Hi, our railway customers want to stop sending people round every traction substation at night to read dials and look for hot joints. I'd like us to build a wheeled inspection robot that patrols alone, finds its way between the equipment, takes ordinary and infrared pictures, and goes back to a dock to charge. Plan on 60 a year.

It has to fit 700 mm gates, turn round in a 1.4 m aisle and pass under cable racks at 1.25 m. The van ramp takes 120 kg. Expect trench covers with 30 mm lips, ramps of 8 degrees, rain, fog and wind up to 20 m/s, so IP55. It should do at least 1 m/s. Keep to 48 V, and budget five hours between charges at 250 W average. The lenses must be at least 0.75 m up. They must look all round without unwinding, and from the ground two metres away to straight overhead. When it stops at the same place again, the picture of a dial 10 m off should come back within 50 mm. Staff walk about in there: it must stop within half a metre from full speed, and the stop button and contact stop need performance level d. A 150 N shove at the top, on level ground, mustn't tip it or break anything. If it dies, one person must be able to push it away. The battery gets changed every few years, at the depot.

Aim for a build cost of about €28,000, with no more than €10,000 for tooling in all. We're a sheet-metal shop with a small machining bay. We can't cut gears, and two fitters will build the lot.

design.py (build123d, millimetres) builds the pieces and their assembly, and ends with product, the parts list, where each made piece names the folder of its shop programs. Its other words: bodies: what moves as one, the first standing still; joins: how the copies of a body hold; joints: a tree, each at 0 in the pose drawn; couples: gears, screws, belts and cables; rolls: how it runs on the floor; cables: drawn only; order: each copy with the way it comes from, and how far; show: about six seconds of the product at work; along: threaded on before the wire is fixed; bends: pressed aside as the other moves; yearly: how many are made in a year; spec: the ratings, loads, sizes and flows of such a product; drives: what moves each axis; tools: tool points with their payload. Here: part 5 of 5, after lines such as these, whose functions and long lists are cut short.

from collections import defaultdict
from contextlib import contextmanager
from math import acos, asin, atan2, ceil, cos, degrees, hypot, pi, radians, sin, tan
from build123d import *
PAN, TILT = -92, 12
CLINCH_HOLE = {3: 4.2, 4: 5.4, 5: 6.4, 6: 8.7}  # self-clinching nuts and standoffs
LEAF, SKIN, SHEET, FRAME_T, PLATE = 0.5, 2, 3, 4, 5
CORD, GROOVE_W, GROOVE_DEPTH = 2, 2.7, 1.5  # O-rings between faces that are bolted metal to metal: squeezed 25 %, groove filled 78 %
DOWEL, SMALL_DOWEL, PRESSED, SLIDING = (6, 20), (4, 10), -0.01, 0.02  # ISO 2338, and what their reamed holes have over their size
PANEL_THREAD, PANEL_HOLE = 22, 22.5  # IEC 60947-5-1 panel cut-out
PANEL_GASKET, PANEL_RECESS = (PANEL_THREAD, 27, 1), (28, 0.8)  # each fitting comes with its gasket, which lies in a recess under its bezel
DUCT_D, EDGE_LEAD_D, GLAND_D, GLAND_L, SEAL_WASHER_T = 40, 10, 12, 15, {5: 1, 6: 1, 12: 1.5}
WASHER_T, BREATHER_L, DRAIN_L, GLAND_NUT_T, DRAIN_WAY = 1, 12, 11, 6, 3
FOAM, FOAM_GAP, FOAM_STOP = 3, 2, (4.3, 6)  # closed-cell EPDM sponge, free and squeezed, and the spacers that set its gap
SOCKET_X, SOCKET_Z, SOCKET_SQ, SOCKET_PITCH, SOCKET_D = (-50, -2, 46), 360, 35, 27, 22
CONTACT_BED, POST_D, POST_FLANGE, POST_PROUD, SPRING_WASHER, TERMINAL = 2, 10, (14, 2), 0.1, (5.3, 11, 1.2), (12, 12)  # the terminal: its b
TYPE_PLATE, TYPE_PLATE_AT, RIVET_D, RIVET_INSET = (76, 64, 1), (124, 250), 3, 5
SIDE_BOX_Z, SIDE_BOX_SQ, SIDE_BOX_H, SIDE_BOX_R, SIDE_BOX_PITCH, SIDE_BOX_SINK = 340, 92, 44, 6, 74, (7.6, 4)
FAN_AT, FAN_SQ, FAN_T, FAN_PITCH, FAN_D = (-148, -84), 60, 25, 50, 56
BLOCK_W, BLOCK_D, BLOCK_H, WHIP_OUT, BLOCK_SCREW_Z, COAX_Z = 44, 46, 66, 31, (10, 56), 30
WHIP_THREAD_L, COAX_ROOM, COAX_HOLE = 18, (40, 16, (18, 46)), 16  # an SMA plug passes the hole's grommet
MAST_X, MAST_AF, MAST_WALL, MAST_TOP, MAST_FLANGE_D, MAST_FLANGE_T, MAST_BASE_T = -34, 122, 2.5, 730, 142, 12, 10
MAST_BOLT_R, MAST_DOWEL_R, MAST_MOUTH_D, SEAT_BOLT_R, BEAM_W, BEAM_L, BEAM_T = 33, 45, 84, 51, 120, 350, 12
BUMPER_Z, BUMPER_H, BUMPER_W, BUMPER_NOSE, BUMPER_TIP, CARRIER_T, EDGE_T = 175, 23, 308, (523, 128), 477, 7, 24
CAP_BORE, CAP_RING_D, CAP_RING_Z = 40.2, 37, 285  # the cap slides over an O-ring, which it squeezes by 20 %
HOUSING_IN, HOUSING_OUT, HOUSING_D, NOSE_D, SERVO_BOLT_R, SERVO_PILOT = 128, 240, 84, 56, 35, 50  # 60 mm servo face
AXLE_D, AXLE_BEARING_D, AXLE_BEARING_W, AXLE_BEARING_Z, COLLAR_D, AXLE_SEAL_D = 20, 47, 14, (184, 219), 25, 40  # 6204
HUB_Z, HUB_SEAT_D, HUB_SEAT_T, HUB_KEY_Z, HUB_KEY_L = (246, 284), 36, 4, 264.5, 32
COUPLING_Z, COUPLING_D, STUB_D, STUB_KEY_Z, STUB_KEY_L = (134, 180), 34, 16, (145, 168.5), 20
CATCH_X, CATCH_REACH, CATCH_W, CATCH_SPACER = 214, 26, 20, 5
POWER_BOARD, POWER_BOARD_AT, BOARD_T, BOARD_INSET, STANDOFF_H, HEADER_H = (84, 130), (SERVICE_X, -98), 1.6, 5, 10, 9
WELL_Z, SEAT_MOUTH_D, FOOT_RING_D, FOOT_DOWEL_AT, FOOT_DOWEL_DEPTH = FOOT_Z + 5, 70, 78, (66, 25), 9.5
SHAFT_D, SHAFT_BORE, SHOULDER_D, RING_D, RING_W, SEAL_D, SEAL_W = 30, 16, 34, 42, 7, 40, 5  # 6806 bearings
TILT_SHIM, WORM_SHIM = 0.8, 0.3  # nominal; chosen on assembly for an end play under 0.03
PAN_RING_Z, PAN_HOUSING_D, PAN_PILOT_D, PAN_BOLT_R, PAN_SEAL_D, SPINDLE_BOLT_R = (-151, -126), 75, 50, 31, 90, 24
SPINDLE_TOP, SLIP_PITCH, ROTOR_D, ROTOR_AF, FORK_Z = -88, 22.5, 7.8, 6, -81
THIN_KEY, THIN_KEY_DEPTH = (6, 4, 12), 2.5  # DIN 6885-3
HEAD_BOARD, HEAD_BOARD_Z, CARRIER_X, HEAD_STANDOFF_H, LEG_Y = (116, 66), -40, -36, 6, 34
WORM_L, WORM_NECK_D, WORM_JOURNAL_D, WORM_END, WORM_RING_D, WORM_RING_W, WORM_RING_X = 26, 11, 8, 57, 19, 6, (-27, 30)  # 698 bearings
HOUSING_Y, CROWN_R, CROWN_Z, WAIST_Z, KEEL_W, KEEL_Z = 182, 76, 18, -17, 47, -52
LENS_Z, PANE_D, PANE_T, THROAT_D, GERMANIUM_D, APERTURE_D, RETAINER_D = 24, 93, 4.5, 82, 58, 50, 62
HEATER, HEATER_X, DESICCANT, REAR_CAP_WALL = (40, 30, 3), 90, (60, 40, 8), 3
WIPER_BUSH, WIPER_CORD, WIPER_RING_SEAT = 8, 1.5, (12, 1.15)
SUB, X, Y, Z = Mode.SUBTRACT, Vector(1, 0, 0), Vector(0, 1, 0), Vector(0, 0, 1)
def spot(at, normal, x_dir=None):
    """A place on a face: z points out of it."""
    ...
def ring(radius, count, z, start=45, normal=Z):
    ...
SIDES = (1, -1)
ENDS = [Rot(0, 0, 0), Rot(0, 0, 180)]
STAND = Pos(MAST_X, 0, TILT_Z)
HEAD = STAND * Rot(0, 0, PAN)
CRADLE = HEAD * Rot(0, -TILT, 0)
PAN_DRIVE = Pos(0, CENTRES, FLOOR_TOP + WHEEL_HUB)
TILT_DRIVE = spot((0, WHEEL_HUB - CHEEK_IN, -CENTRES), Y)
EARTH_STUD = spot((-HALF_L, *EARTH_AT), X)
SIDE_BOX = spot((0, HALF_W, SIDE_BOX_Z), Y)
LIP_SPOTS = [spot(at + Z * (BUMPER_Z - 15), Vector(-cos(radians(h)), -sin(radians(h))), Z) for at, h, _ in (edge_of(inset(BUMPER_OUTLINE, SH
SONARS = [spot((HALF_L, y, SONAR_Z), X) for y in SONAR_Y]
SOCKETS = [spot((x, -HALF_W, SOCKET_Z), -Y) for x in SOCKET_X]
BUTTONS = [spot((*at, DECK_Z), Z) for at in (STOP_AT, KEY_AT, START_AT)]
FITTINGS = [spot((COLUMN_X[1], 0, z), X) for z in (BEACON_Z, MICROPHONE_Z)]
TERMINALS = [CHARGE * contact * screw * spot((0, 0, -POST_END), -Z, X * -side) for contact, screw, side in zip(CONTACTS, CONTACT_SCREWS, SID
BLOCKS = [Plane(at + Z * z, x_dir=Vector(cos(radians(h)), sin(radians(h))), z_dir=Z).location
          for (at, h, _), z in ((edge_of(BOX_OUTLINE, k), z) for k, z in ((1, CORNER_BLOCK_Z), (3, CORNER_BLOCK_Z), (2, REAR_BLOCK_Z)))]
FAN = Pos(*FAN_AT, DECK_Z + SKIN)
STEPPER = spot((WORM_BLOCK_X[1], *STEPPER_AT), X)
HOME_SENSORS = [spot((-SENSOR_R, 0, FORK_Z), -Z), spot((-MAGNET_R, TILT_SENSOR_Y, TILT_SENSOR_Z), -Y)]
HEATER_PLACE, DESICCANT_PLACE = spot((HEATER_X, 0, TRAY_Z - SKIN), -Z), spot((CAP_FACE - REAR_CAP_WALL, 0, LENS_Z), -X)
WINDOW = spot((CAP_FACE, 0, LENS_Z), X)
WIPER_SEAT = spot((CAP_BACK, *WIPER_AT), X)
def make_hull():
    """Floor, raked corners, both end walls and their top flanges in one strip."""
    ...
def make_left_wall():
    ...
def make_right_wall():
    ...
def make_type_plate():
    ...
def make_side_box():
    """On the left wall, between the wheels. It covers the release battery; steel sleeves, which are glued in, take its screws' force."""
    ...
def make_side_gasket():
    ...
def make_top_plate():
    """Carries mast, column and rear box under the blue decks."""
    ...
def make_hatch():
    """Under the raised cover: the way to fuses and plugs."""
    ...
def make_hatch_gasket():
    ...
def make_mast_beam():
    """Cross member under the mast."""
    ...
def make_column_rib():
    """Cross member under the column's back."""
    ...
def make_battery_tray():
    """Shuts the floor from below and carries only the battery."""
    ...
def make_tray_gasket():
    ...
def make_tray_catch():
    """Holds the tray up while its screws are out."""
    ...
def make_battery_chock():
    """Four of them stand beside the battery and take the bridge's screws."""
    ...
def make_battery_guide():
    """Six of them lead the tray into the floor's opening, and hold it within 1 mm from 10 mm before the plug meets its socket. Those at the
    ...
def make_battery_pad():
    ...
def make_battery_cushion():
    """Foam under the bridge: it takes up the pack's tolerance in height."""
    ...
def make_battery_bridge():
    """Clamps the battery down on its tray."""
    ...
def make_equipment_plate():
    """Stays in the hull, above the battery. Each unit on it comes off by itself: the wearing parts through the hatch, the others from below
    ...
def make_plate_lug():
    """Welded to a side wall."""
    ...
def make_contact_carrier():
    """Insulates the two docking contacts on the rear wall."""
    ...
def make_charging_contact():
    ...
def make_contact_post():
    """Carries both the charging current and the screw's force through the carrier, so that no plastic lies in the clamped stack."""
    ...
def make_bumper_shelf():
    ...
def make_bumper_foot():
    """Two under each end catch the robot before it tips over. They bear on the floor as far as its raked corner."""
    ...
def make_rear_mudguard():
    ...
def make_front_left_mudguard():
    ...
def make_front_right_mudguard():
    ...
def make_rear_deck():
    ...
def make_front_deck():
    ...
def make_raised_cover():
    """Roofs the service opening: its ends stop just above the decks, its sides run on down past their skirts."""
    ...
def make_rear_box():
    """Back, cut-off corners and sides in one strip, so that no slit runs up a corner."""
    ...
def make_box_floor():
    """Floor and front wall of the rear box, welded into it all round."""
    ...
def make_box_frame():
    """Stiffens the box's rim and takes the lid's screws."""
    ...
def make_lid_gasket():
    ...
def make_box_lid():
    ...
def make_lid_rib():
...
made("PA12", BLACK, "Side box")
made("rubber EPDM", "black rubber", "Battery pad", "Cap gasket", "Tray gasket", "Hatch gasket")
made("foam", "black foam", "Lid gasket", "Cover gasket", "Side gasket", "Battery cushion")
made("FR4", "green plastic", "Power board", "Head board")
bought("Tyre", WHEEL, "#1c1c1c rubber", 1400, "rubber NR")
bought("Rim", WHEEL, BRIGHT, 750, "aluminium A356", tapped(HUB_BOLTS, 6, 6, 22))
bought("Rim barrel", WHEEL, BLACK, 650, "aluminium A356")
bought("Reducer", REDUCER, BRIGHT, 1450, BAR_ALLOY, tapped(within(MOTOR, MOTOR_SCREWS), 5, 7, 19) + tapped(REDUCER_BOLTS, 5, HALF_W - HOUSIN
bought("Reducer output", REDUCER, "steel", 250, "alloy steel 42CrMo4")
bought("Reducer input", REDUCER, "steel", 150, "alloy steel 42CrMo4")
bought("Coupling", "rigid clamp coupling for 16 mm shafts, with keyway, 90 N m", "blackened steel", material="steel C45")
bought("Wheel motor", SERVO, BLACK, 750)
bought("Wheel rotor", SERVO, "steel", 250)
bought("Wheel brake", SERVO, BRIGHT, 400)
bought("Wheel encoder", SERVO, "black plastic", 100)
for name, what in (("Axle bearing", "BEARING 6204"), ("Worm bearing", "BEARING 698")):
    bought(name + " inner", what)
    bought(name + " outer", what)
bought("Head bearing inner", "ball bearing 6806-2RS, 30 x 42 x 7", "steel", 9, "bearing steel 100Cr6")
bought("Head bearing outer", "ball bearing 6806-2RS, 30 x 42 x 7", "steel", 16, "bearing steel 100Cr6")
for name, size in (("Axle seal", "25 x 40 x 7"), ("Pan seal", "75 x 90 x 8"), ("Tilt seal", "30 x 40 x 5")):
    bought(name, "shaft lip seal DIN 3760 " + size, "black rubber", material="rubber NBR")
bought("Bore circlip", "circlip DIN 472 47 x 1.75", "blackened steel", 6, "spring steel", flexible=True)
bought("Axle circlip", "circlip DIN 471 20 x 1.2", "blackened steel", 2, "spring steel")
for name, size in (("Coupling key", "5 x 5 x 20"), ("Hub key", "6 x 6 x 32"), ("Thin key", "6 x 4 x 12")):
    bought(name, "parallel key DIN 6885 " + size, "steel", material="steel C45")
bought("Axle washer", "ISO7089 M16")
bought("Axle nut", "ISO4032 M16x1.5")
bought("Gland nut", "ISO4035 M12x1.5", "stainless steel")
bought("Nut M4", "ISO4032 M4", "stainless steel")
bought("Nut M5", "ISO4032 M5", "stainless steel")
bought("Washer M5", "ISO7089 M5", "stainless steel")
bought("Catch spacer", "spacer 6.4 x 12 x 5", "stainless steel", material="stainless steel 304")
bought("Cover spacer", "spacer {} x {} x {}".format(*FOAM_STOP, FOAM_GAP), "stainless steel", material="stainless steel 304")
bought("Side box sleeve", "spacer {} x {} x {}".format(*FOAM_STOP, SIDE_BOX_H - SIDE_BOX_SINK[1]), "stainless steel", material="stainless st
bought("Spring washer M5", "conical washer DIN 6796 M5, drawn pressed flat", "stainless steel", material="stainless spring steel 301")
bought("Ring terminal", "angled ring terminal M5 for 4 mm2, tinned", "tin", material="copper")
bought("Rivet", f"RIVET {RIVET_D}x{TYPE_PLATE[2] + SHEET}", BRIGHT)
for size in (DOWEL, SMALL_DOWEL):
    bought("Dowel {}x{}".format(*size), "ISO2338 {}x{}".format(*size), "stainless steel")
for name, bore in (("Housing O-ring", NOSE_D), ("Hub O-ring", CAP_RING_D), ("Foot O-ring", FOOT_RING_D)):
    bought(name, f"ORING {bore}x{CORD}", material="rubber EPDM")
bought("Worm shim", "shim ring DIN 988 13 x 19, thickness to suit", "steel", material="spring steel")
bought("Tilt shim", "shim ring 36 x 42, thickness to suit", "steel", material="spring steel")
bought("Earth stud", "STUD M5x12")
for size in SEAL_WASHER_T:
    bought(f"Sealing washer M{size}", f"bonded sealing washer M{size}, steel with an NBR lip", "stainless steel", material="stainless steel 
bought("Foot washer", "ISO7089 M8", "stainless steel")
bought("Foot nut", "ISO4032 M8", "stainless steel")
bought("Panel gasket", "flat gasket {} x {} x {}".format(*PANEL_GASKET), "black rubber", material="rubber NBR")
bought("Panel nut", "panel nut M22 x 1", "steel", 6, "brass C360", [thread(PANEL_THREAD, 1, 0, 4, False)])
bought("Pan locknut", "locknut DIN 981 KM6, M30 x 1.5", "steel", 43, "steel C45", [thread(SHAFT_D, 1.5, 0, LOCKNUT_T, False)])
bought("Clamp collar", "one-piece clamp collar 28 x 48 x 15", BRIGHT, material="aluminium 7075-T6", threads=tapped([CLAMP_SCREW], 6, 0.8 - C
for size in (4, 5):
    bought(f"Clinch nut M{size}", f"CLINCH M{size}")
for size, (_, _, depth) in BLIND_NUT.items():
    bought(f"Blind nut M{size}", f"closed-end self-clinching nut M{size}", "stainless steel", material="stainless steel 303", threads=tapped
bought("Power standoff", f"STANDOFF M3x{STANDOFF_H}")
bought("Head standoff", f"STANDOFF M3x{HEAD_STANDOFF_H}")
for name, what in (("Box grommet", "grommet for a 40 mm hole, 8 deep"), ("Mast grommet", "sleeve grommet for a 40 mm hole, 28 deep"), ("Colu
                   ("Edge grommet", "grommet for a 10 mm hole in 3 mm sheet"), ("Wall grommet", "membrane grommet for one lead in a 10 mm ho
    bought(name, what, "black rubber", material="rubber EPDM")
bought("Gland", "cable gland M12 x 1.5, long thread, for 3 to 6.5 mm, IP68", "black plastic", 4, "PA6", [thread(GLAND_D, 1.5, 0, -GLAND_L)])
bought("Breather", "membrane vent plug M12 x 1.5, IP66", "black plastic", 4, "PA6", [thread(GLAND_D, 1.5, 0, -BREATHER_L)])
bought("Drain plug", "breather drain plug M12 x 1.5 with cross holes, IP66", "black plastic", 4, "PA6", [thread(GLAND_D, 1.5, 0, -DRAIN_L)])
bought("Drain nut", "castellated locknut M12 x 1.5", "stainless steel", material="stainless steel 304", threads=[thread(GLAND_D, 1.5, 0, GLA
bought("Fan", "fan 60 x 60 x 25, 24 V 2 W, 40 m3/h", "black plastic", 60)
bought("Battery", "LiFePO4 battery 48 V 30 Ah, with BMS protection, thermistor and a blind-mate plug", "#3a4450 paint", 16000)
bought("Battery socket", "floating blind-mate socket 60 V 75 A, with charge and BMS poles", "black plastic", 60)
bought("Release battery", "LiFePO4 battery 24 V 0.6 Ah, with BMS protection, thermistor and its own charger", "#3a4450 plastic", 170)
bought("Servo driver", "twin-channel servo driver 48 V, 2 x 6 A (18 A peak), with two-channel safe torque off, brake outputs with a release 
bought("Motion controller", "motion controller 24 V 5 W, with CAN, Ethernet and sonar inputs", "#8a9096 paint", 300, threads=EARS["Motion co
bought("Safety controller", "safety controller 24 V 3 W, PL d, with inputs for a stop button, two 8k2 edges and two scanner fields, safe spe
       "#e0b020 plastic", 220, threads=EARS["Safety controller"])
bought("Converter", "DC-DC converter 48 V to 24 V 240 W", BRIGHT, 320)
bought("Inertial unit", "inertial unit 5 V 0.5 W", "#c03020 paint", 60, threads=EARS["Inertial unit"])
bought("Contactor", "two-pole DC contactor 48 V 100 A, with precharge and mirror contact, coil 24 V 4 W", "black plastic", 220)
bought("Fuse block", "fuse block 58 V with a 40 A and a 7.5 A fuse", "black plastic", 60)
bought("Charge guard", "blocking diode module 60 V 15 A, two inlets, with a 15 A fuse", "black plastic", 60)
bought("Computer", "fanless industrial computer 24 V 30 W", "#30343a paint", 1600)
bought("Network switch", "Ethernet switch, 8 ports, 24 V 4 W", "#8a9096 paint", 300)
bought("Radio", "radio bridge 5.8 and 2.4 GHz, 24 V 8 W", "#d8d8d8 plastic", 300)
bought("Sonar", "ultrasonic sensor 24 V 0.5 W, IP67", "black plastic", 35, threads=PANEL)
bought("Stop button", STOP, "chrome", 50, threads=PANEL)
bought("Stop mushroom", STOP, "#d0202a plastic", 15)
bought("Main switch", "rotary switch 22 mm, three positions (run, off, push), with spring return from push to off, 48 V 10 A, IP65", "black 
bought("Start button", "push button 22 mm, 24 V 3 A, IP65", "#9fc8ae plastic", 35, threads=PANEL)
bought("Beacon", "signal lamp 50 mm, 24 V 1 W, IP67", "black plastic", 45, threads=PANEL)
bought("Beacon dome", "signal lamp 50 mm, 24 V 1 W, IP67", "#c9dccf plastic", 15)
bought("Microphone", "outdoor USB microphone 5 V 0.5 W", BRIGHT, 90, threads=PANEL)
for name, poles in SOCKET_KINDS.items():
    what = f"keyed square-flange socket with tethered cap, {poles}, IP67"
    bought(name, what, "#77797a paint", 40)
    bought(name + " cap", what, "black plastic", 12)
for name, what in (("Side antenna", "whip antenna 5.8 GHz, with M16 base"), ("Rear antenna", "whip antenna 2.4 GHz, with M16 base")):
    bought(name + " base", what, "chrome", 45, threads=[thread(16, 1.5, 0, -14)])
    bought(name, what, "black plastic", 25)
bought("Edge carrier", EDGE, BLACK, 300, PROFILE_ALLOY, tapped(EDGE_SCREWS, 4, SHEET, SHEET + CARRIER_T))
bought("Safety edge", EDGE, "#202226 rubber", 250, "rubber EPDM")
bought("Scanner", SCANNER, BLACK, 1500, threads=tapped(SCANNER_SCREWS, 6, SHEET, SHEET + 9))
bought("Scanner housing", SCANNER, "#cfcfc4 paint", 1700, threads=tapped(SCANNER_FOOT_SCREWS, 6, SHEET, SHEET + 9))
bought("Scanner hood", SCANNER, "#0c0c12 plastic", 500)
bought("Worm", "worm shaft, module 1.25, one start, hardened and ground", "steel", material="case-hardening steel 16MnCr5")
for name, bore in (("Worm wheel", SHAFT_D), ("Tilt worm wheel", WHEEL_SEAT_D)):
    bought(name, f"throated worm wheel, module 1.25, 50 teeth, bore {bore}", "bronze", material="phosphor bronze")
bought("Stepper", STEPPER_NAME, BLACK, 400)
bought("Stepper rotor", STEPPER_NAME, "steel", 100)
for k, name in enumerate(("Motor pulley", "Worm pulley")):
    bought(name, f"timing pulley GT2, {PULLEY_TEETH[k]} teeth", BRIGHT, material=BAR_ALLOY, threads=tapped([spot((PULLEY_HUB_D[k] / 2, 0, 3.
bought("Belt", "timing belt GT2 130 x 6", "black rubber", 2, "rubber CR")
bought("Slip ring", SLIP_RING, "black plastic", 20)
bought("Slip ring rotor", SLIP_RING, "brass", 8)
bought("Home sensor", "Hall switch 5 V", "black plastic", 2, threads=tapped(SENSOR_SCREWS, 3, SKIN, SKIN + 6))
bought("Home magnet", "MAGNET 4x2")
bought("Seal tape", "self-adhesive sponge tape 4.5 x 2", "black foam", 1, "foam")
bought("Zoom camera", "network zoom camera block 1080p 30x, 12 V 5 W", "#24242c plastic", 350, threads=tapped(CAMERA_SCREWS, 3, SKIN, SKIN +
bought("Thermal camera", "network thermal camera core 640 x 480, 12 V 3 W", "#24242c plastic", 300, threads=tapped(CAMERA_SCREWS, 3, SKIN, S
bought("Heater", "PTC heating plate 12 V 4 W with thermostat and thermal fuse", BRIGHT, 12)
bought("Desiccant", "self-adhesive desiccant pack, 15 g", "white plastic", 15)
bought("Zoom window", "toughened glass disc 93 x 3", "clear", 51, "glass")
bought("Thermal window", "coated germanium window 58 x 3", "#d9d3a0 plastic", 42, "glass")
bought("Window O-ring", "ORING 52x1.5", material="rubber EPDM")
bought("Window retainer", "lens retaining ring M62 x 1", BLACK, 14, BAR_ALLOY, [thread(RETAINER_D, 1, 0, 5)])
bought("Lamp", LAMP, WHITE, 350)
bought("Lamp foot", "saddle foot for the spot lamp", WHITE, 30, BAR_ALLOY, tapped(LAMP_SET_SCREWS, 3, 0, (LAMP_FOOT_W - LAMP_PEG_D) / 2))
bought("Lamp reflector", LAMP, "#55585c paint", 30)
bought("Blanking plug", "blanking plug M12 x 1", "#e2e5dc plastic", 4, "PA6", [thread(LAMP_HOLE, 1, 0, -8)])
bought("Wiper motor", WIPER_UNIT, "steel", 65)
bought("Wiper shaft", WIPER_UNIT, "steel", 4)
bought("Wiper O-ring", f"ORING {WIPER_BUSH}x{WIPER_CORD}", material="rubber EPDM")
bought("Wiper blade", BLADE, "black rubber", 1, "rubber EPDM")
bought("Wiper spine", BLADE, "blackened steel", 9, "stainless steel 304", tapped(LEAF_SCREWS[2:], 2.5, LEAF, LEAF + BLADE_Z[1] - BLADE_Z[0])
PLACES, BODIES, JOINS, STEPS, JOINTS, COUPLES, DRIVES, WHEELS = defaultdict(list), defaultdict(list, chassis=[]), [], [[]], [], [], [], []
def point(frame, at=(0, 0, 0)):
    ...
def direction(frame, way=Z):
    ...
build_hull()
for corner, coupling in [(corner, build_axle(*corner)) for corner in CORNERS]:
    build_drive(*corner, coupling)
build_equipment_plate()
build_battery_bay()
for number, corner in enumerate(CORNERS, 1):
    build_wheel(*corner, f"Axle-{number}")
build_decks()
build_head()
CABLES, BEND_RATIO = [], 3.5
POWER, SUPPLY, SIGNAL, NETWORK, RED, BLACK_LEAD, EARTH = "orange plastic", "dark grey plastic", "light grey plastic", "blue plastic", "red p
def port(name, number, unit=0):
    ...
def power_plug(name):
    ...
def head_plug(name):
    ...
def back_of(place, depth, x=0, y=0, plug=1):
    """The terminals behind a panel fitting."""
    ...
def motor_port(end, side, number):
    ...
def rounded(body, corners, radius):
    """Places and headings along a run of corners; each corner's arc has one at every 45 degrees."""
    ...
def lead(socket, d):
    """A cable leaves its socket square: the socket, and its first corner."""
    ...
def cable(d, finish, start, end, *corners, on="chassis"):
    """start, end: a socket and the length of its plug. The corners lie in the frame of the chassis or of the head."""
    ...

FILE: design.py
def tilting_cable(d, finish, plug, end, *corners):
    """It arches free from the head board to the tilt shaft's window, which leaves it slack for the whole tilt. The corners lie in the cameras' frame."""
    radius, first = BEND_RATIO * d, lead(head_plug(plug), d)
    inside = [(CRADLE * Pos(c)).position for c in [(*corners[0][:2], SHOULDER_D / 2), *corners]]
    arch = rounded("head", [*first, first[1] + Vector(direction(HEAD, X * 0.3 + Z)) * radius], radius)[:-1]
    CABLES.append({"d": d, "finish": finish, "through": arch + rounded("cameras", inside + lead(end, d)[::-1], radius)})


SLIP_LEADS = [(STAND * p, 1) for p in ring(4.5, 4, SPINDLE_TOP - 38, 0, -Z)]
HOUSINGS = {side: CRADLE * Pos(0, side * HOUSING_Y, 0) for side in SIDES}

# Rails
#   48 V: battery, 30 Ah -> its socket -> 40 A fuse -> contactor -> both servo drivers (6 mm2, then 4 mm2; 4 x 5 A rated, 4 x 15 A for 3 s); 7.5 A fuse -> main switch at RUN -> converter.
#         The docking contacts and the front side socket charge it, 54.6 V 10 A, through the charge guard and the BMS. The guard's diodes keep them dead to the touch.
#   24 V, live: converter, 10 A, of which 8.5 are drawn at most -> power board, with fused outlets to computer 3 A, scanner 2 A, head 2 A, and 1 A each to both controllers, switch, radio, fan and release battery.
#         Its 0 V is bonded to the hull at the earth stud.
#   24 V, safe: 3 A fuse -> force-guided relays K1 and K2 in series -> contactor's coil 1 A and wheel brakes 2 A, each behind its own blocking diode and with its own clamp. It never enters the head's cable.
#   24 V, head's drives: 3 A fuse -> force-guided relays K3 and K4 in series -> slip ring -> stepper drivers and wiper (they draw 2 A). A short there can't reach the wheels' stop, and is read back.
#   24 V, release: release battery, 0.6 Ah -> 2 A fuse -> main switch at PUSH -> both drivers' release inputs, which open the four brakes (1.2 A, half an hour).
#   12 V and 5 V: head board, 2.2 A and 0.15 A, by two step-down converters from the head's live 24 V (1.3 A). Slip ring: two ways for each 24 V rail, four for their return, two for RS-485, four for each camera.
# Wheel motors and their brakes: one channel of a servo driver each, by the orange cable; their encoders: the same channel, by the grey one. The red cable brings brake supply, release and both torque-off channels.
# Stop button (two channels), start button, both safety edges, the scanner's two field outputs and the drivers' encoder outputs: safety controller.
#   Each of its two outputs works one relay of each pair and one safe-torque-off channel of each driver. Before each start it checks the relays' break contacts, the contactor's mirror contact, and that both cut rails are dead.
#   Above 0.1 m/s a stop first has the drivers slow the robot at 2 m/s2, by way of the motion controller. The safety controller watches this, and doesn't wait for standstill if the slowing lags.
#   It then cuts all seven drives and the brakes' supply, so that their springs close them. The stop holds until the start button is pressed and let go; computer, cameras and radio stay on.
#   A pressed edge is such a stop, and no software can lift it: there is no start while an edge is pressed.
#   The safety controller watches all four wheels' speed and direction. It allows more than 0.1 m/s only straight ahead or in wide curves, and only while the scanner's field, a metre beyond the bumper, is clear.
#   From 1.1 m/s the robot stops in 360 mm, within that field; from 0.1 m/s in 6 mm and with 0.5 J, within the 7 mm that an edge still gives after it has switched.
# Main switch held at PUSH: the converter is off, so contactor and torque are off too, and the brakes are open. The robot is then pushed by hand, with the pack flat, tripped or out, and the stop pressed or not.
#   Let go, the switch springs back to off, and the brakes close.
# Sonars, beacon, inertial unit, BMS, service socket and the head's RS-485: motion controller. Microphone: computer. Scanner, cameras, radio and data socket: network switch.
# Pan and tilt steppers with their encoders, both home sensors, lamp and wiper: a plug of the head board each. An H-bridge runs the wiper's motor one way, and brakes it at its park switch.
# Heat: the drivers give theirs to the side walls, and the fan carries the other 110 W to 1.7 m2 of hull and box, which leaves the air inside 11 K warmer than outside.

# 48 V
cable(8, POWER, port("Battery socket", 2), port("Fuse block", 0), (70, 40, 385))
cable(8, POWER, port("Fuse block", 1), port("Contactor", 3), (145, -25, 385), (210, -15, 415))
cable(7, POWER, port("Contactor", 1), port("Servo driver", 3), (100, 85, 395), (15, 180, 330))
cable(7, POWER, port("Contactor", 0), port("Servo driver", 3, 1), (110, -30, 405), (50, -135, 375), (10, -180, 325))
cable(5, POWER, port("Fuse block", 2), back_of(BUTTONS[1], 42, 0, 5), (255, -35, 365))
cable(5, POWER, back_of(BUTTONS[1], 42, 0, -5), port("Converter", 0), (260, -140, 360), (185, -80, 370))
cable(6, POWER, port("Charge guard", 2), port("Battery socket", 1), (75, 20, 370))
cable(6, POWER, back_of(SOCKETS[2], 20), port("Charge guard", 1), (100, -80, 370))
cable(5, RED, (TERMINALS[0] * Pos(TERMINAL[0], 0, TERMINAL[1]), 1), port("Charge guard", 0), (-110, -20, 355))
cable(5, BLACK_LEAD, (TERMINALS[1] * Pos(TERMINAL[0], 0, TERMINAL[1]), 1), port("Charge guard", 3), (-185, 0, 315), (100, -5, 380))

# Wheel motors with their brakes, and encoders
cable(7, POWER, port("Servo driver", 7), motor_port(1, 1, 0), (175, 135, 295))
cable(5, SIGNAL, port("Servo driver", 6), motor_port(1, 1, 1), (115, 175, 350))
cable(7, POWER, port("Servo driver", 0), motor_port(-1, 1, 0))
cable(5, SIGNAL, port("Servo driver", 1), motor_port(-1, 1, 1))
cable(7, POWER, port("Servo driver", 0, 1), motor_port(1, -1, 0), (175, -135, 295))
cable(5, SIGNAL, port("Servo driver", 1, 1), motor_port(1, -1, 1), (90, -180, 325))
cable(7, POWER, port("Servo driver", 7, 1), motor_port(-1, -1, 0))
cable(5, SIGNAL, port("Servo driver", 6, 1), motor_port(-1, -1, 1))

# 24 V
cable(6, SUPPLY, port("Converter", 1), power_plug("in"), (125, 65, 385), (120, -10, 365))
cable(5, SUPPLY, power_plug("head"), SLIP_LEADS[0], (70, -80, 400), (-25, 0, 385), (-25, 0, 660), (-29.5, 0, 720))
cable(4, SUPPLY, power_plug("controller"), port("Motion controller", 13), (60, -45, 370))
cable(4, SUPPLY, power_plug("computer"), port("Computer", 0), (45, -75, 380), (-140, -13, 395), (-140, -13, 510))
cable(4, SUPPLY, power_plug("switch"), port("Network switch", 8), (40, -70, 375), (-131, 9, 395), (-131, 9, 475))
cable(4, SUPPLY, power_plug("radio"), port("Radio", 3), (0, -85, 360), (-140, 13, 385), (-140, 13, 485), (-230, 55, 485))
cable(2.5, SUPPLY, power_plug("fan"), (FAN * spot((0, FAN_SQ / 2, FAN_T / 2), Y), 1), (-105, -55, 400), (-137, -6, 400), (-137, -6, 445), (-135, -20, 445))
cable(4, SUPPLY, power_plug("scanner"), (SCANNER_PORTS[1], 1), (195, -10, 350), (314, -8, 380), (314, -8, 470))
cable(3, EARTH, port("Converter", 2), (EARTH_STUD * Pos(0, 0, 12), 0), (-335, 150, 330))

# Stop circuit and brake release
cable(5, RED, power_plug("safety"), port("Safety controller", 4), (110, 20, 385))
cable(4, RED, power_plug("contactor"), port("Contactor", 2), (125, 0, 385))
cable(5, RED, power_plug("left brakes"), port("Servo driver", 2), (90, -15, 405), (-15, 180, 385))
cable(5, RED, power_plug("right brakes"), port("Servo driver", 4, 1), (10, -185, 370))
cable(4, RED, port("Safety controller", 3), back_of(BUTTONS[0], 42), (110, 30, 405), (255, -25, 360))
cable(4, RED, port("Safety controller", 8), back_of(BUTTONS[2], 36), (165, 15, 395), (255, -35, 380))
cable(4, BLACK_LEAD, port("Safety controller", 9), (LIP_SPOTS[2] * Pos(0, 0, -SHEET - CARRIER_T), 10), (90, 130, 380), (170, 130, 365), (350, 0, 154), (440, 0, 154))
cable(4, BLACK_LEAD, port("Safety controller", 5), (ENDS[1] * LIP_SPOTS[2] * Pos(0, 0, -SHEET - CARRIER_T), 10), (-45, 125, 370), (-210, 100, 315), (-350, 0, 154), (-440, 0, 154))
cable(4, RED, port("Safety controller", 2), (FIELD_PORT, 1), (100, 110, 370), (210, 85, 385), (305, 20, 375), (322, 0, 370), (322, 0, 560))
cable(4, SIGNAL, port("Safety controller", 7), port("Servo driver", 5), (40, 165, 400))
cable(4, SIGNAL, port("Safety controller", 0), port("Servo driver", 5, 1), (-10, -90, 375), (-20, -175, 340))
cable(3, SIGNAL, port("Safety controller", 1), port("Motion controller", 6), (5, 25, 370))
cable(4, SUPPLY, back_of(SIDE_BOX, -FRAME_T, plug=12), power_plug("reserve"), (25, 70, 380), (65, -40, 390), (110, -150, 370))
cable(4, SUPPLY, power_plug("release"), back_of(BUTTONS[1], 42, -6), (190, -150, 350), (240, -155, 360))

# Buses and sensors
cable(5, SIGNAL, port("Motion controller", 12), port("Servo driver", 4), (-15, 200, 365))
cable(5, SIGNAL, port("Motion controller", 7), port("Servo driver", 2, 1), (35, -150, 370), (35, -175, 345))
cable(3, SIGNAL, port("Motion controller", 5), port("Inertial unit", 0), (15, -20, 385))
cable(3, SIGNAL, port("Motion controller", 3), SLIP_LEADS[2], (-50, -25, 395), (-43, 0, 385), (-43, 0, 660), (-38.5, 0, 720))
cable(4, SIGNAL, port("Motion controller", 4), port("Battery socket", 0), (5, -25, 380))
cable(4, SIGNAL, back_of(SOCKETS[1], 20), port("Motion controller", 0), (0, -140, 370))
cable(4, SIGNAL, port("Motion controller", 8), back_of(SONARS[0], 28), (80, -105, 375))
cable(4, SIGNAL, port("Motion controller", 9), back_of(SONARS[1], 28), (150, -105, 405), (225, -75, 385))
cable(4, SIGNAL, port("Motion controller", 11), back_of(SONARS[2], 28), (35, -40, 400), (145, -5, 390), (220, 15, 365))
cable(4, SIGNAL, port("Motion controller", 10), back_of(FITTINGS[0], 24), (220, 0, 355), (330, -8, 370), (330, -8, 475))
cable(4, SIGNAL, port("Computer", 1), back_of(FITTINGS[1], 22), (-150, -10, 505), (-131, -9, 505), (-131, -9, 390), (-110, -10, 370), (0, 10, 365), (330, 8, 360), (330, 8, 460))

# Ethernet and antennas
cable(5, NETWORK, port("Network switch", 0), port("Computer", 2), (-220, 45, 510))
cable(5, NETWORK, port("Network switch", 5), port("Radio", 2), (-270, 100, 490))
cable(5, NETWORK, port("Network switch", 1), port("Motion controller", 2), (-153, 0, 480), (-153, 0, 365))
cable(5, NETWORK, port("Network switch", 2), back_of(SOCKETS[0], 20), (-149, -9, 500), (-149, -9, 385))
cable(5, NETWORK, port("Network switch", 3), SLIP_LEADS[1], (-149, 9, 480), (-149, 9, 375), (-34, 9, 375), (-34, 9, 660), (-34, 4.5, 720))
cable(5, NETWORK, port("Network switch", 6), SLIP_LEADS[3], (-140, 0, 495), (-140, 0, 375), (-34, -9, 375), (-34, -9, 660), (-34, -4.5, 720))
cable(5, NETWORK, port("Network switch", 4), (SCANNER_PORTS[0], 1), (-170, 65, 480), (-127, 0, 500), (-127, 0, 385), (85, -45, 385), (285, 5, 375), (314, 8, 380), (314, 8, 470))
cable(3, BLACK_LEAD, port("Radio", 4), back_of(BLOCKS[0] * Pos(WHIP_OUT, 0, BLOCK_H), 14, plug=11.5), (-330, 135, 475), (-361, 149, 461))
cable(3, BLACK_LEAD, port("Radio", 0), back_of(BLOCKS[1] * Pos(WHIP_OUT, 0, BLOCK_H), 14, plug=11.5), (-370, -15, 505), (-363, -151, 461))
cable(3, BLACK_LEAD, port("Radio", 1), back_of(BLOCKS[2] * Pos(WHIP_OUT, 0, BLOCK_H), 14, plug=11.5), (-373, 0, 530))

# Head
cable(3, SUPPLY, head_plug("pan"), (HEAD * PAN_DRIVE * STEPPER * STEPPER_PORT, 0), (-52, 67, -58), (-34, 61, -59), on="head")
cable(3, SUPPLY, head_plug("tilt"), (HEAD * TILT_DRIVE * STEPPER * STEPPER_PORT, 0), (-53, -62, -58), (-32, -64, -62), on="head")
cable(3, NETWORK, head_plug("slip ring"), (HEAD * Pos(-1.8, 0, FORK_Z + 6), 0), (-58, 11, -55), (-54, 12, -81), (-34, 12, -81), (-16, 4, -63), on="head")
cable(3, SUPPLY, head_plug("supply"), (HEAD * Pos(1.8, 0, FORK_Z + 6), 0), (-62, 13, -55), (-54, -12, -81), (-34, -12, -81), (-12, -5, -63), on="head")
cable(2, SIGNAL, head_plug("pan home"), (HEAD * HOME_SENSORS[0] * SENSOR_PORT, 1), (-49, 18, -81), on="head")
cable(2, SIGNAL, head_plug("tilt home"), (HEAD * HOME_SENSORS[1] * SENSOR_PORT, 1), (-47, -70, -17), on="head")
tilting_cable(3, NETWORK, "thermal", (HOUSINGS[1] * CAMERA_PORT, 1), (0, 11, 0), (0, 150, 0), (-34, 150, LENS_Z), (-34, HOUSING_Y, LENS_Z))
tilting_cable(3, NETWORK, "zoom", (HOUSINGS[-1] * CAMERA_PORT, 1), (0, -5, -4), (0, -149, -4), (-34, -149, LENS_Z), (-34, -HOUSING_Y, LENS_Z))
tilting_cable(2.5, RED, "lamp", back_of(HOUSINGS[-1], -LAMP_LEAD_Z), (2.5, -10, 2), (2.5, -146, 2), (2.5, -146, 70))
tilting_cable(3, SIGNAL, "wiper", (HOUSINGS[-1] * WIPER_SEAT * WIPER_PORT, 1), (-2.5, -14, 2), (-2.5, -145, 2), (-30, -145, -18), (-30, -232, -18), (30, -235, 14))  # four cores: two for the motor, two for its park switch
for housing in HOUSINGS.values():  # each camera hands its 12 V on to its heater
    cable(2, RED, (housing * spot((0, 0, 4), -X), 1), (housing * HEATER_PLACE * Pos(0, 0, HEATER[2]), 1), *((housing * Pos(-21, 0, z)).position for z in (4, -21)), on="cameras")

# Tethers of the socket caps
for socket in SOCKETS:
    cable(1.5, SIGNAL, (socket * Pos(0, 0, 22), 0), (socket * Pos(-SOCKET_PITCH / 2, -SOCKET_PITCH / 2, SHEET + 1.7), 0), *((socket * Pos(c)).position for c in ((4, -44, 22), (-16, -44, 12))))


def copies(name, piece):
    return [place * piece for place in PLACES[name]]


if __name__ == "__main__":
    assembly = Compound(children=[
        *copies("Hull", make_hull()),  # Hull
        *copies("Left wall", make_left_wall()),  # Left wall
        *copies("Right wall", make_right_wall()),  # Right wall
        *copies("Plate lug", make_plate_lug()),  # Plate lug
        *copies("Contact carrier", make_contact_carrier()),  # Contact carrier
        *copies("Charging contact", make_charging_contact()),  # Charging contact
        *copies("Contact post", make_contact_post()),  # Contact post
        *copies("Type plate", make_type_plate()),  # Type plate
        *copies("Side box", make_side_box()),  # Side box
        *copies("Side gasket", make_side_gasket()),  # Side gasket
        *copies("Bumper shelf", make_bumper_shelf()),  # Bumper shelf
        *copies("Bumper foot", make_bumper_foot()),  # Bumper foot
        *copies("Front left mudguard", make_front_left_mudguard()),  # Front left mudguard
        *copies("Front right mudguard", make_front_right_mudguard()),  # Front right mudguard
        *copies("Rear mudguard", make_rear_mudguard()),  # Rear mudguard
        *copies("Axle housing", make_axle_housing()),  # Axle housing
        *copies("Bearing spacer", make_bearing_spacer()),  # Bearing spacer
        *copies("Axle", make_axle()),  # Axle
        *copies("Equipment plate", make_equipment_plate()),  # Equipment plate
        *copies("Battery tray", make_battery_tray()),  # Battery tray

        *copies("Battery chock", make_battery_chock()),  # Battery chock
        *copies("Battery guide", make_battery_guide()),  # Battery guide
        *copies("Battery pad", make_battery_pad()),  # Battery pad
        *copies("Tray gasket", make_tray_gasket()),  # Tray gasket
        *copies("Battery bridge", make_battery_bridge()),  # Battery bridge
        *copies("Battery cushion", make_battery_cushion()),  # Battery cushion
        *copies("Tray catch", make_tray_catch()),  # Tray catch
        *copies("Power board", make_power_board()),  # Power board
        *copies("Wheel hub", make_wheel_hub()),  # Wheel hub
        *copies("Hub cap", make_hub_cap()),  # Hub cap
        *copies("Top plate", make_top_plate()),  # Top plate
        *copies("Mast beam", make_mast_beam()),  # Mast beam
        *copies("Column rib", make_column_rib()),  # Column rib
        *copies("Hatch gasket", make_hatch_gasket()),  # Hatch gasket
        *copies("Hatch", make_hatch()),  # Hatch
        *copies("Rear deck", make_rear_deck()),  # Rear deck
        *copies("Front deck", make_front_deck()),  # Front deck
        *copies("Rear box", make_rear_box()),  # Rear box
        *copies("Box floor", make_box_floor()),  # Box floor
        *copies("Box frame", make_box_frame()),  # Box frame
        *copies("Antenna block", make_antenna_block()),  # Antenna block
        *copies("Lid gasket", make_lid_gasket()),  # Lid gasket
        *copies("Box lid", make_box_lid()),  # Box lid
        *copies("Lid rib", make_lid_rib()),  # Lid rib
        *copies("Mast tube", make_mast_tube()),  # Mast tube
        *copies("Mast base", make_mast_base()),  # Mast base
        *copies("Mast flange", make_mast_flange()),  # Mast flange
        *copies("Column", make_column()),  # Column
        *copies("Column foot", make_column_foot()),  # Column foot
        *copies("Scanner shelf", make_scanner_shelf()),  # Scanner shelf
        *copies("Column front", make_column_front()),  # Column front
        *copies("Raised cover", make_raised_cover()),  # Raised cover
        *copies("Head seat", make_head_seat()),  # Head seat
        *copies("Pan housing", make_pan_housing()),  # Pan housing
        *copies("Pan spacer", make_pan_spacer()),  # Pan spacer
        *copies("Inner spacer", make_inner_spacer()),  # Inner spacer
        *copies("Head floor", make_head_floor()),  # Head floor
        *copies("Pan spindle", make_pan_spindle()),  # Pan spindle
        *copies("Wheel spacer", make_wheel_spacer()),  # Wheel spacer
        *copies("Worm block", make_worm_block()),  # Worm block
        *copies("Motor plate", make_motor_plate()),  # Motor plate
        *copies("Right cheek", make_right_cheek()),  # Right cheek
        *copies("Tilt shaft", make_tilt_shaft()),  # Tilt shaft
        *copies("Head cap", make_head_cap()),  # Head cap
        *copies("Left cheek", make_left_cheek()),  # Left cheek
        *copies("Board carrier", make_board_carrier()),  # Board carrier
        *copies("Head board", make_head_board()),  # Head board
        *copies("Cover gasket", make_cover_gasket()),  # Cover gasket
        *copies("Head cover", make_head_cover()),  # Head cover
        *copies("Head foot", make_head_foot()),  # Head foot
        *copies("Camera tube", make_camera_tube()),  # Camera tube
        *copies("Tilt hub", make_tilt_hub()),  # Tilt hub
        *copies("Sunshield", make_sunshield()),  # Sunshield
        *copies("Cap gasket", make_cap_gasket()),  # Cap gasket
        *copies("Thermal front cap", make_thermal_front_cap()),  # Thermal front cap
        *copies("Window bezel", make_window_bezel()),  # Window bezel
        *copies("Camera tray", make_camera_tray()),  # Camera tray
        *copies("Rear cap", make_rear_cap()),  # Rear cap
        *copies("Zoom front cap", make_zoom_front_cap()),  # Zoom front cap
        *copies("Lens hood", make_lens_hood()),  # Lens hood
        *copies("Wiper hub", make_wiper_hub()),  # Wiper hub
        *copies("Wiper arm", make_wiper_arm()),  # Wiper arm
        *copies("Clinch nut M4", make_clinch_nut(4)),  # Clinch nut M4
        *copies("Clinch nut M5", make_clinch_nut(5)),  # Clinch nut M5
        *copies("Blind nut M4", make_blind_nut(4)),  # Blind nut M4
        *copies("Blind nut M5", make_blind_nut(5)),  # Blind nut M5
        *copies("Blind nut M6", make_blind_nut(6)),  # Blind nut M6
        *copies("Earth stud", make_ring(0, 5, 12)),  # Earth stud
        *copies("Nut M5", make_nut(5, 8, 4.7)),  # Nut M5
        *copies("Panel gasket", make_ring(*PANEL_GASKET)),  # Panel gasket
        *copies("Sonar", make_sonar()),  # Sonar
        *copies("Panel nut", make_nut(PANEL_THREAD, 26, 4)),  # Panel nut
        *copies("Data socket", make_socket(8, 1.5, 100)),  # Data socket
        *copies("Data socket cap", make_socket_cap()),  # Data socket cap
        *copies("Service socket", make_socket(5, 2, 180)),  # Service socket
        *copies("Service socket cap", make_socket_cap()),  # Service socket cap
        *copies("Socket", make_socket(2, 4, 90)),  # Socket
        *copies("Socket cap", make_socket_cap()),  # Socket cap
        *copies("Edge grommet", make_grommet(EDGE_LEAD_D, SHEET, 2.5)),  # Edge grommet
        *copies("Edge carrier", make_edge_carrier()),  # Edge carrier
        *copies("Safety edge", make_safety_edge()),  # Safety edge
        *copies("Sealing washer M12", make_ring(12.2, 18, SEAL_WASHER_T[12])),  # Sealing washer M12
        *copies("Gland", make_gland()),  # Gland
        *copies("Gland nut", make_nut(GLAND_D, 18, GLAND_NUT_T)),  # Gland nut
        *copies("Breather", make_breather()),  # Breather
        *copies("Drain plug", make_drain_plug()),  # Drain plug
        *copies("Drain nut", make_drain_nut()),  # Drain nut
        *copies("Ring terminal", make_ring_terminal()),  # Ring terminal
        *copies("Spring washer M5", make_ring(*SPRING_WASHER)),  # Spring washer M5
        *copies("Rivet", make_rivet(RIVET_D, TYPE_PLATE[2] + SHEET)),  # Rivet
        *copies("Wall grommet", make_grommet(EDGE_LEAD_D, FRAME_T, 2.5, [(0, 0, 4)])),  # Wall grommet
        *copies("Release battery", make_release_battery()),  # Release battery
        *copies("Side box sleeve", make_ring(*FOAM_STOP, SIDE_BOX_H - SIDE_BOX_SINK[1])),  # Side box sleeve
        *copies("Axle bearing outer", make_bearing_ring(AXLE_D, AXLE_BEARING_D, AXLE_BEARING_W, outer=True)),  # Axle bearing outer
        *copies("Axle bearing inner", make_bearing_ring(AXLE_D, AXLE_BEARING_D, AXLE_BEARING_W, outer=False)),  # Axle bearing inner
        *copies("Bore circlip", make_circlip(41, 49.5, 1.75)),  # Bore circlip
        *copies("Axle circlip", make_circlip(19, 24.5, 1.2)),  # Axle circlip
        *copies("Axle seal", make_lip_seal(COLLAR_D, AXLE_SEAL_D, 7)),  # Axle seal
        *copies("Housing O-ring", make_o_ring(NOSE_D, CORD)),  # Housing O-ring
        *copies("Coupling key", make_key(5, 5, STUB_KEY_L)),  # Coupling key
        *copies("Coupling", make_coupling()),  # Coupling
        *copies("Reducer", make_reducer_case()),  # Reducer
        *copies("Reducer output", make_reducer_output()),  # Reducer output
        *copies("Reducer input", make_reducer_input()),  # Reducer input
        *copies("Wheel motor", make_wheel_motor()),  # Wheel motor
        *copies("Wheel rotor", make_wheel_rotor()),  # Wheel rotor
        *copies("Wheel brake", make_wheel_brake()),  # Wheel brake
        *copies("Wheel encoder", make_wheel_encoder()),  # Wheel encoder
        *copies("Sealing washer M5", make_ring(5.2, 10, SEAL_WASHER_T[5])),  # Sealing washer M5
        *copies("Sealing washer M6", make_ring(6.2, 11, SEAL_WASHER_T[6])),  # Sealing washer M6
        *copies("Washer M5", make_ring(5.3, 10, WASHER_T)),  # Washer M5
        *copies("Catch spacer", make_ring(6.4, 12, CATCH_SPACER)),  # Catch spacer
        *copies("Dowel 6x20", make_dowel(*DOWEL)),  # Dowel 6x20
        *copies("Dowel 4x10", make_dowel(*SMALL_DOWEL)),  # Dowel 4x10
        *copies("Battery", make_battery()),  # Battery
        *copies("Power standoff", make_ring(3, CLINCH_HOLE[3], STANDOFF_H)),  # Power standoff
        *copies("Servo driver", make_unit("Servo driver")),  # Servo driver
        *copies("Motion controller", make_unit("Motion controller")),  # Motion controller
        *copies("Safety controller", make_unit("Safety controller")),  # Safety controller
        *copies("Battery socket", make_unit("Battery socket")),  # Battery socket
        *copies("Converter", make_unit("Converter")),  # Converter
        *copies("Inertial unit", make_unit("Inertial unit")),  # Inertial unit
        *copies("Contactor", make_unit("Contactor")),  # Contactor
        *copies("Fuse block", make_unit("Fuse block")),  # Fuse block
        *copies("Charge guard", make_unit("Charge guard")),  # Charge guard
        *copies("Hub key", make_key(6, 6, HUB_KEY_L)),  # Hub key
        *copies("Hub O-ring", make_o_ring(CAP_RING_D, CORD)),  # Hub O-ring
        *copies("Tyre", make_tyre()),  # Tyre
        *copies("Rim", make_rim()),  # Rim
        *copies("Rim barrel", make_rim_barrel()),  # Rim barrel
        *copies("Axle washer", make_ring(17, 30, 3)),  # Axle washer
        *copies("Axle nut", make_nut(16, 24, 14.8)),  # Axle nut
        *copies("Stop button", make_stop_button()),  # Stop button
        *copies("Stop mushroom", make_stop_mushroom()),  # Stop mushroom
        *copies("Main switch", make_main_switch()),  # Main switch
        *copies("Start button", make_start_button()),  # Start button
        *copies("Coax grommet", make_grommet(COAX_HOLE, SKIN, 2.5)),  # Coax grommet
        *copies("Box grommet", make_grommet(DUCT_D, 2 * SKIN + FRAME_T)),  # Box grommet
        *copies("Computer", make_unit("Computer")),  # Computer
        *copies("Network switch", make_unit("Network switch")),  # Network switch
        *copies("Radio", make_unit("Radio")),  # Radio
        *copies("Fan", make_fan()),  # Fan
        *copies("Side antenna base", make_antenna_base()),  # Side antenna base
        *copies("Side antenna", make_whip(295, 2, (20, 13, 28), (116, 198))),  # Side antenna
        *copies("Rear antenna base", make_antenna_base()),  # Rear antenna base
        *copies("Rear antenna", make_whip(268, 4, (14, 8, 32), ())),  # Rear antenna
        *copies("Mast grommet", make_grommet(DUCT_D, MAST_BASE_T + SKIN + FRAME_T + BEAM_T)),  # Mast grommet
        *copies("Column grommet", make_grommet(DUCT_D, PLATE + SKIN + FRAME_T, leads=[(8, 8, 4), (-8, 8, 5), (-8, -8, 4), (8, -8, 4), (0, 0, 4)])),  # Column grommet
        *copies("Scanner", make_scanner_back()),  # Scanner
        *copies("Scanner housing", make_scanner_housing()),  # Scanner housing
        *copies("Scanner hood", make_scanner_hood()),  # Scanner hood
        *copies("Beacon", make_beacon_base()),  # Beacon
        *copies("Beacon dome", make_beacon_dome()),  # Beacon dome
        *copies("Microphone", make_microphone()),  # Microphone
        *copies("Foot O-ring", make_o_ring(FOOT_RING_D, CORD)),  # Foot O-ring
        *copies("Head bearing outer", make_bearing_ring(SHAFT_D, RING_D, RING_W, outer=True)),  # Head bearing outer
        *copies("Head bearing inner", make_bearing_ring(SHAFT_D, RING_D, RING_W, outer=False)),  # Head bearing inner
        *copies("Thin key", make_key(*THIN_KEY)),  # Thin key
        *copies("Worm wheel", make_worm_wheel()),  # Worm wheel
        *copies("Tilt worm wheel", make_tilt_worm_wheel()),  # Tilt worm wheel
        *copies("Worm", make_worm()),  # Worm
        *copies("Worm shim", make_ring(13, WORM_RING_D - 0.1, WORM_SHIM)),  # Worm shim
        *copies("Tilt shim", make_ring(36, RING_D - 0.1, TILT_SHIM)),  # Tilt shim
        *copies("Home magnet", make_ring(0, 4, 2)),  # Home magnet
        *copies("Pan locknut", make_locknut(SHAFT_D, 45)),  # Pan locknut
        *copies("Slip ring", make_slip_ring()),  # Slip ring
        *copies("Slip ring rotor", make_slip_rotor()),  # Slip ring rotor
        *copies("Worm bearing outer", make_bearing_ring(WORM_JOURNAL_D, WORM_RING_D, WORM_RING_W, outer=True)),  # Worm bearing outer
        *copies("Worm bearing inner", make_bearing_ring(WORM_JOURNAL_D, WORM_RING_D, WORM_RING_W, outer=False)),  # Worm bearing inner
        *copies("Stepper", make_stepper()),  # Stepper
        *copies("Stepper rotor", make_stepper_rotor()),  # Stepper rotor
        *copies("Nut M4", make_nut(4, 7, 3.2)),  # Nut M4
        *copies("Motor pulley", make_pulley(0)),  # Motor pulley
        *copies("Worm pulley", make_pulley(1)),  # Worm pulley
        *copies("Belt", make_belt()),  # Belt
        *copies("Tilt seal", make_lip_seal(SHAFT_D, SEAL_D, SEAL_W)),  # Tilt seal
        *copies("Head standoff", make_ring(3, CLINCH_HOLE[3], HEAD_STANDOFF_H)),  # Head standoff
        *copies("Home sensor", make_home_sensor()),  # Home sensor
        *copies("Seal tape", make_seal_tape()),  # Seal tape
        *copies("Cover spacer", make_ring(*FOAM_STOP, FOAM_GAP)),  # Cover spacer
        *copies("Pan seal", make_lip_seal(PAN_HOUSING_D, PAN_SEAL_D, 8)),  # Pan seal
        *copies("Foot washer", make_ring(8.4, 16, 1.6)),  # Foot washer
        *copies("Foot nut", make_nut(8, 13, 6.8)),  # Foot nut
        *copies("Blanking plug", make_blanking_plug()),  # Blanking plug
        *copies("Clamp collar", make_clamp_collar()),  # Clamp collar
        *copies("Window O-ring", make_o_ring(52, 1.5)),  # Window O-ring
        *copies("Thermal window", make_ring(0, GERMANIUM_D, 3)),  # Thermal window
        *copies("Window retainer", make_ring(APERTURE_D + 2, RETAINER_D, 5)),  # Window retainer
        *copies("Thermal camera", make_thermal_camera()),  # Thermal camera
        *copies("Heater", make_pad(HEATER, 2)),  # Heater
        *copies("Desiccant", make_pad(DESICCANT, 6)),  # Desiccant
        *copies("Lamp foot", make_lamp_foot()),  # Lamp foot
        *copies("Lamp", make_lamp()),  # Lamp
        *copies("Lamp reflector", make_lamp_reflector()),  # Lamp reflector
        *copies("Zoom window", make_ring(0, PANE_D, PANE_T - 1.5)),  # Zoom window
        *copies("Wiper motor", make_wiper_motor()),  # Wiper motor

        *copies("Wiper O-ring", make_o_ring(WIPER_BUSH, WIPER_CORD)),  # Wiper O-ring
        *copies("Wiper shaft", make_wiper_shaft()),  # Wiper shaft
        *copies("Wiper blade", make_wiper_blade()),  # Wiper blade
        *copies("Wiper spine", make_wiper_spine()),  # Wiper spine
        *copies("Zoom camera", make_zoom_camera()),  # Zoom camera
        *copies("Button screw M3x6", make_screw("ISO7380", 3, 6)),  # Button screw M3x6
        *copies("Button screw M3x8", make_screw("ISO7380", 3, 8)),  # Button screw M3x8
        *copies("Button screw M4x10", make_screw("ISO7380", 4, 10)),  # Button screw M4x10
        *copies("Button screw M4x8", make_screw("ISO7380", 4, 8)),  # Button screw M4x8
        *copies("Button screw M5x10", make_screw("ISO7380", 5, 10)),  # Button screw M5x10
        *copies("Button screw M5x12", make_screw("ISO7380", 5, 12)),  # Button screw M5x12
        *copies("Button screw M6x10", make_screw("ISO7380", 6, 10)),  # Button screw M6x10
        *copies("Button screw M6x12", make_screw("ISO7380", 6, 12)),  # Button screw M6x12
        *copies("Button screw M6x16", make_screw("ISO7380", 6, 16)),  # Button screw M6x16
        *copies("Cap screw M2.5x4", make_screw("ISO4762", 2.5, 4)),  # Cap screw M2.5x4
        *copies("Cap screw M2.5x8", make_screw("ISO4762", 2.5, 8)),  # Cap screw M2.5x8
        *copies("Cap screw M3x16", make_screw("ISO4762", 3, 16)),  # Cap screw M3x16
        *copies("Cap screw M3x6", make_screw("ISO4762", 3, 6)),  # Cap screw M3x6
        *copies("Cap screw M4x10", make_screw("ISO4762", 4, 10)),  # Cap screw M4x10
        *copies("Cap screw M4x12", make_screw("ISO4762", 4, 12)),  # Cap screw M4x12
        *copies("Cap screw M4x16", make_screw("ISO4762", 4, 16)),  # Cap screw M4x16
        *copies("Cap screw M4x20", make_screw("ISO4762", 4, 20)),  # Cap screw M4x20
        *copies("Cap screw M4x35", make_screw("ISO4762", 4, 35)),  # Cap screw M4x35
        *copies("Cap screw M4x50", make_screw("ISO4762", 4, 50)),  # Cap screw M4x50
        *copies("Cap screw M4x8", make_screw("ISO4762", 4, 8)),  # Cap screw M4x8
        *copies("Cap screw M5x10", make_screw("ISO4762", 5, 10)),  # Cap screw M5x10
        *copies("Cap screw M5x100", make_screw("ISO4762", 5, 100)),  # Cap screw M5x100
        *copies("Cap screw M5x16", make_screw("ISO4762", 5, 16)),  # Cap screw M5x16
        *copies("Cap screw M6x10", make_screw("ISO4762", 6, 10)),  # Cap screw M6x10
        *copies("Cap screw M6x16", make_screw("ISO4762", 6, 16)),  # Cap screw M6x16
        *copies("Cap screw M6x20", make_screw("ISO4762", 6, 20)),  # Cap screw M6x20
        *copies("Cap screw M8x30", make_screw("ISO4762", 8, 30)),  # Cap screw M8x30
        *copies("Cap screw M8x35", make_screw("ISO4762", 8, 35)),  # Cap screw M8x35
        *copies("Countersunk screw M4x12", make_screw("ISO10642", 4, 12)),  # Countersunk screw M4x12
        *copies("Countersunk screw M4x16", make_screw("ISO10642", 4, 16)),  # Countersunk screw M4x16
        *copies("Countersunk screw M4x20", make_screw("ISO10642", 4, 20)),  # Countersunk screw M4x20
        *copies("Countersunk screw M5x12", make_screw("ISO10642", 5, 12)),  # Countersunk screw M5x12
        *copies("Countersunk screw M5x16", make_screw("ISO10642", 5, 16)),  # Countersunk screw M5x16
        *copies("Countersunk screw M5x20", make_screw("ISO10642", 5, 20)),  # Countersunk screw M5x20
        *copies("Countersunk screw M5x25", make_screw("ISO10642", 5, 25)),  # Countersunk screw M5x25
        *copies("Countersunk screw M6x20", make_screw("ISO10642", 6, 20)),  # Countersunk screw M6x20
        *copies("Countersunk screw M6x25", make_screw("ISO10642", 6, 25)),  # Countersunk screw M6x25
        *copies("Set screw M3x4", make_screw("ISO4026", 3, 4)),  # Set screw M3x4
        *copies("Set screw M3x5", make_screw("ISO4026", 3, 5)),  # Set screw M3x5
    ])

product = {
    "name": "Substation inspection robot",
    "yearly": 60,
    "pieces": PIECES,
    "bodies": dict(BODIES),
    "joins": JOINS,
    "joints": JOINTS,
    "couples": COUPLES,
    "drives": DRIVES,
    "rolls": {"along": [1, 0, 0], "wheels": WHEELS},
    "bends": [["Wiper blade-1", "Zoom window-1"], ["Wiper blade-1", "Zoom front cap-1"]],
    "tools": [{"on": name, "at": point(CRADLE * Pos(0, side * HOUSING_Y, 0) * WINDOW), "payload_kg": 0} for name, side in (("Zoom front cap-1", -1), ("Thermal front cap-1", 1))],  # it carries only its own sensors
    "cables": CABLES,
    "order": STEPS[0],
    "show": [{"move": {"roll": 600, "pan": -PAN, "tilt": -15 - TILT}, "seconds": 1.8}, {"move": {"pan": 20 - PAN, "tilt": 48 - TILT, "wiper": 70}, "seconds": 2.2}, {"move": {"wiper": 0}, "seconds": 0.6},
             {"move": {"roll": 0, "pan": 0, "tilt": 0}, "seconds": 2}],
    "spec": {"grams": 91000, "size": [1110, 620, 1090], "volts": 48, "watts": 250, "run_hours": 5, "ip": 55,
             "hot": {"Heater-1": 30, "Heater-2": 30}},  # their thermostats: they only keep the windows above the dew point
}
